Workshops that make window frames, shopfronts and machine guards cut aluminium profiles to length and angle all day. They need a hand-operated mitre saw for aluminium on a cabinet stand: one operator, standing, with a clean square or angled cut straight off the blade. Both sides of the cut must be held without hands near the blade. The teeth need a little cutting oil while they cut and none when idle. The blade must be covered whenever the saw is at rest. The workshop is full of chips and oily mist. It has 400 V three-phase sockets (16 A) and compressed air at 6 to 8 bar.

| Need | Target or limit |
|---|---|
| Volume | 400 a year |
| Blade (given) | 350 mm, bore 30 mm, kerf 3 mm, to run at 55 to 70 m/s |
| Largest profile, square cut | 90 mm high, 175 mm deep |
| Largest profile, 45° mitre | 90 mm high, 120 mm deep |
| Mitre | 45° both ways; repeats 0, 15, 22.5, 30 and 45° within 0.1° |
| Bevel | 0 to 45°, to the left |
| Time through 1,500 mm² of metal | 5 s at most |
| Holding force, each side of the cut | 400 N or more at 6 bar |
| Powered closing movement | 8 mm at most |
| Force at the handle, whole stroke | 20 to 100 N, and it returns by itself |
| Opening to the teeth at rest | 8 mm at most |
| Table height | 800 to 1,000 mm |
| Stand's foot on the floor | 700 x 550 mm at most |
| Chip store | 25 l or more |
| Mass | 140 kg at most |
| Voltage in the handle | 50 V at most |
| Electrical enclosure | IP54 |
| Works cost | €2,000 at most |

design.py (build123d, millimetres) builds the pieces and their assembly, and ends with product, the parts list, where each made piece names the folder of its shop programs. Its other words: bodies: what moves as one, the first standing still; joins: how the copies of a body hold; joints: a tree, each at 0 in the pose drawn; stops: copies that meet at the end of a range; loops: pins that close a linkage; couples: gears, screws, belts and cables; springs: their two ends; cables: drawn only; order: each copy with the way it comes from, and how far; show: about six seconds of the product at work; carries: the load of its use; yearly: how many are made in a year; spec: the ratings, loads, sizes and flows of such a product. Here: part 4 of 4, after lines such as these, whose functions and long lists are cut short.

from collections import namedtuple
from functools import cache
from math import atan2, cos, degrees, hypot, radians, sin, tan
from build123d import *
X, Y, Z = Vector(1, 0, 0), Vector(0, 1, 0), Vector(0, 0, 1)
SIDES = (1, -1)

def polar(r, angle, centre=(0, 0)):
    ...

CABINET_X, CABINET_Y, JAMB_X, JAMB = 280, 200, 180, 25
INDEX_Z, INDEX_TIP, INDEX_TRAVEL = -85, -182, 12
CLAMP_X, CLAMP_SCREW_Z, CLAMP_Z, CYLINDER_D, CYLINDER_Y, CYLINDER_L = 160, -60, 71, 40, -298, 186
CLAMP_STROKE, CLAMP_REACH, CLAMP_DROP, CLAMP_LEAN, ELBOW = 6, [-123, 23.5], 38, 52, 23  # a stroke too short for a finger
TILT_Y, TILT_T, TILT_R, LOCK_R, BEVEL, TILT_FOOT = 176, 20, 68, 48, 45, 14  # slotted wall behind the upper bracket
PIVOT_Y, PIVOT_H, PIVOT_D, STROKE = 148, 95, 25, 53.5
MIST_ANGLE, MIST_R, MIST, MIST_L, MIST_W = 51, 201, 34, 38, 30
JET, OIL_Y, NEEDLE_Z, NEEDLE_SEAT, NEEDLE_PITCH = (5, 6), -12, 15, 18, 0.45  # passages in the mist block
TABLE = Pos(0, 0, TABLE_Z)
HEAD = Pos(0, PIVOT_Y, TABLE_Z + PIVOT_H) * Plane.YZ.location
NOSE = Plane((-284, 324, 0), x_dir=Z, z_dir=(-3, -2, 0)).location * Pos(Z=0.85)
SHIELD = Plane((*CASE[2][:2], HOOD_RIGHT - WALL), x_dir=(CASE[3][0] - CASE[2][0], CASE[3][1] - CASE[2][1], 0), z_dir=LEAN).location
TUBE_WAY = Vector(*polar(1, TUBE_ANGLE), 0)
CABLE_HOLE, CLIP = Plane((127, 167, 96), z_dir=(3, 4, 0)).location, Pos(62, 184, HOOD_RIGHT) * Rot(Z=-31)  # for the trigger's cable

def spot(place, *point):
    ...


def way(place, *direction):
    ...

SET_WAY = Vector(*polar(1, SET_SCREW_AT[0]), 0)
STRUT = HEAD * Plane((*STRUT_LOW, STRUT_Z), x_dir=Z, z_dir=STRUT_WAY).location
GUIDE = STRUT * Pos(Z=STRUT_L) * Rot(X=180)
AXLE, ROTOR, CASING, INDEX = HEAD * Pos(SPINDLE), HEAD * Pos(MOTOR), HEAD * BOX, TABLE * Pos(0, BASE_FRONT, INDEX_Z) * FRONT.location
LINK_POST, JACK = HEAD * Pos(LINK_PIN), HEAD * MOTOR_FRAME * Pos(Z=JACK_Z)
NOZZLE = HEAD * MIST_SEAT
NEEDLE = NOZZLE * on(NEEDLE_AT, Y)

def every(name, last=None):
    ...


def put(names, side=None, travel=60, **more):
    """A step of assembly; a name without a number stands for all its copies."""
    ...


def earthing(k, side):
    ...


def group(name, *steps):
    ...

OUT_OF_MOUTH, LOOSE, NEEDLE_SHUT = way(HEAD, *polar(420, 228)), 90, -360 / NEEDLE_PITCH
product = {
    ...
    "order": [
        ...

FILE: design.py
        *[put(f"{n}-{2 - s}, {n}-{3 - s}", path=[[0, 0, -200], [0, 30, 0], [-s * CABINET_X, 0, 0], [0, -500, 0]]) for n in ("Base washer", "Base screw") for s in SIDES],
        put("Bevel fence", path=[[0, 0, 30], [0, -450, 0]]), put("Chip bin", path=[[0, 0, 5], [0, -350, 0]]),
        group("door", put("Door"), put("Knob-1", -Y), put("Knob screw-1", Y)), put("@door", path=[[1.5, 0, 0], [0, -60, 0]]), put("Door screw", -Y),
        group("tilt", put("Upper bracket"), put("Stop nut", Z), put("Down stop, Up stop", Z), put("Lower cover-1", X), put("Lower cover-2", -X),
              put("Tongue screw", -X), put("Lock nut", X)),
        put("Lower bracket", Z), put("Bracket screw", Z), put("@tilt", Z, 140), put("Tilt screw", Y), put("Bevel washer", Y), put("Bevel bolt", Y),

        put("Bevel pointer", Y), put("Pointer screw-3", Y), put("Bevel nut-1", X), put("Square stop", X), put("Bevel nut-2", Z), put("Bevel stop", Z),
        group("head", put("Arm"), *[put(c, path=[[-s * 20, 0, 0], [0, 0, -80]]) for c, s in zip(every("Pivot bush"), SIDES)], put("Wave washer", -X, 80),
              group("spindle", put("Spindle"), put("Blade bearing outer, Blade bearing inner", -X)), put("@spindle", -X, 160),
              put("Pulley bearing outer, Pulley bearing inner", X), put("Bearing cap", X), put("Cap screw", X),
              group("guard", put("Guard"), put("Guard bush", X)),
              put("@guard", turn={"at": AXLE.position, "axis": X, "angle": 38}, path=[[-25, 0, 0], OUT_OF_MOUTH]), put("Circlip", -X, 70),
              group("link", put("Guard link"), put("Link bush-1", X), put("Link spacer", -X)), put("@link", way(HEAD, -2, -1, 0), 250), put("Guard screw", -X),
              put("Flange key", -X), put("Inner flange", -X), put("Blade", path=[[-14, 0, 0], OUT_OF_MOUTH]), put("Outer flange", -X), put("Blade washer", -X), put("Blade screw", -X),
              put("Guard cheek", way(HEAD, *polar(1, 260)), 420), put("Cheek screw", -X),
              put("Cable grommet", way(HEAD * CABLE_HOLE, 0, 0, 1)), put("Cable clip", X, 90), put("Clip screw", X, 90),
              group("motor", put("Motor, Motor shaft"), put("Motor key", Y)), put("@motor", -X, 160), put("Motor washer", X), put("Motor screw", X),
              group("jack", put("Jack screw"), put("Jack nut", way(JACK, 1, 0, 0))), put("@jack", path=[way(JACK, -32, 0, 0), [80, 0, 0]]),
              put("Pulley key", X), put("Spindle pulley, Motor pulley", X), put("Wide washer-2, Rotor washer", X), put("Spindle screw, Rotor screw", X), put("Belt", X),
              # The motor's screws stay slack until the belt is on and the jack screw has tensioned it; the motor's slide has no joint
              put("Nose buffer", way(HEAD * NOSE, 0, 0, 1)), put("Buffer screw", way(HEAD * NOSE, 0, 0, 1))),
        put("@head", Z, 200), put("Pivot shaft", X, 130), put("Set screw", way(HEAD, *SET_WAY), 20), put("Wide washer-1", -X), put("Star knob", -X),
        group("release", put("Release bush"), put("Link spring", -X)), put("@release", -Y, 120), put("Link bush-2", X), put("Link screw", path=[[-14, 0, 0], [0, -300, 0]]),
        put("Low sleeve, Top sleeve", X, 80),  # a spring clamp holds the strut at its length until its screws are in
        group("strut", put("Spring rod"), *[put(n, way(STRUT, 0, 0, 1), 160) for n in ("Seat washer-1", "Spring housing", "Seat washer-2", "Rod nut", "Return spring")],
              group("guide", put("Spring guide"), put("Spring nut", way(GUIDE, 0, 0, 1), 100)), put("@guide", way(STRUT, 0, 0, 1), 160)),
        put("@strut", X, 90), put("Strut washer", X), put("Low strut screw, Top strut screw", X, 90),
        put("Belt shield", X, 90), put("Shield screw", way(HEAD * SHIELD, 0, 0, 1), 20),
        put("Handle tube", way(HEAD, *TUBE_WAY)), put("Tube screw", X),
        put("Right grip", X), put("Trigger switch, Trigger", -X), put("Left grip", -X), put("Grip screw", -X),
        group("cover", put("Belt cover"), put("Knob-3", X), put("Knob screw-2", -X)), put("@cover", X), put("Cover screw", X),
        group("box", put("Control box"), *[put(c, way(CASING, 0, -s, 0)) for c, s in zip(every("Box end"), SIDES)], put("Box bracket", way(CASING, 0, -1, 0)), put("Earth stud-2", -X), *earthing(2, -X), put("Earth screw", -X), *earthing(4, X),
              put("Gland", way(CASING, 1, 0, 0)), put("Gland nut", way(CASING, -1, 0, 0), 20), put("Contactor, Transformer", X, 90), put("Gear screw", -X), put("Gear nut", X, 90),
              put("Main switch, Pilot lamp", way(CASING, -1, 0, 0)), put("Lamp nut", way(CASING, 1, 0, 0), 30), put("Tapping screw-7, Tapping screw-8", way(CASING, -1, 0, 0)),
              group("lid", put("Box lid"), put("Earth stud-3", -X), *earthing(3, -X), put("Lid gasket", -X), put("Isolator, Isolator knob", X), put(", ".join(every("Tapping screw", 2)), X)),
              put("@lid", X), put(", ".join(every("Tapping screw", 6)[2:]), X)),
        put("@box", X, 100), put("Box washer", X), put("Box bolt", X),
        *[put(n, way(NOZZLE, 0, 0, 1)) for n in ("Mist block", "Mist screw", "Oil elbow", "Throttle-3")], put("Mist plug", -X), put("Oil valve, Oil needle", way(NEEDLE, 0, 0, 1)),
        put("Fence carrier", -Y, 120), put("Carrier screw", Z, 80), put("Right fence, Left fence", -Y), put("Fence screw", -Y),
        put("Right holder, Left holder", -Y), put("Lever washer-1, Lever washer-2", -Y), put("Leg lever", -Y),
        *[step for k in (1, 2) for step in (group(f"clamp {k}", put(f"Cylinder-{k}, Ram-{k}"), put(f"Clamp pad-{k}", Y, 80)), put(f"@clamp {k}", -Y, 260))], put("Throttle-1, Throttle-2", -Y),
        put("Lever washer-3", X), put("Collar lever-1", X), put("Lever washer-4", -X), put("Collar lever-2", -X), put("Plug", Y)],
    "show": [
        {"move": {"selector": -60, "right clamp": CLAMP_STROKE, "left clamp": CLAMP_STROKE, "trigger": 4}, "seconds": 0.6},
        {"move": {"motor": 1440, "chop": STROKE}, "seconds": 1.6, "steady": True}, {"move": {"motor": 2520, "chop": 0}, "seconds": 1.2, "steady": True},
        {"move": {"selector": 0, "right clamp": 0, "left clamp": 0, "trigger": 0, "index": INDEX_TRAVEL, "lock": LOOSE}, "seconds": 0.5},
        {"move": {"mitre": 30}, "seconds": 0.8}, {"move": {"mitre": 0}, "seconds": 0.6}, {"move": {"index": 0, "lock": 0, "bevel lock": LOOSE}, "seconds": 0.2},
        {"move": {"bevel": BEVEL}, "seconds": 0.8}, {"move": {"bevel": 0}, "seconds": 0.6}],
    "carries": [{"on": ["Turntable-1"], "newtons": 300}],
    "spec": {"volts": 400, "watts": 1500, "grams": 121000, "ip": 54,
             "loads": [{"joint": "chop", "newtons": 100}, {"joint": "blade", "newton_metres": 4.3},  # a clamp pushes with 640 N at 8 bar
                       {"on": "Cylinder-1", "newtons": 640, "way": -Y}, {"on": "Right fence-1", "newtons": 640, "way": Y, "at": spot(TABLE, CLAMP_X, 0, CLAMP_Z)}],
             "flows": [{"of": "air", "bar": 6, "in": spot(NOZZLE, *JET, MIST + 4), "out": spot(NOZZLE, *JET, 4), "bore": 0.8},
                       {"of": "oil", "in": spot(NOZZLE, 0, OIL_Y, NEEDLE_Z + 6), "out": spot(NOZZLE, *JET, 4), "open": {"needle": 0}, "shut": {"needle": NEEDLE_SHUT}}]},
}
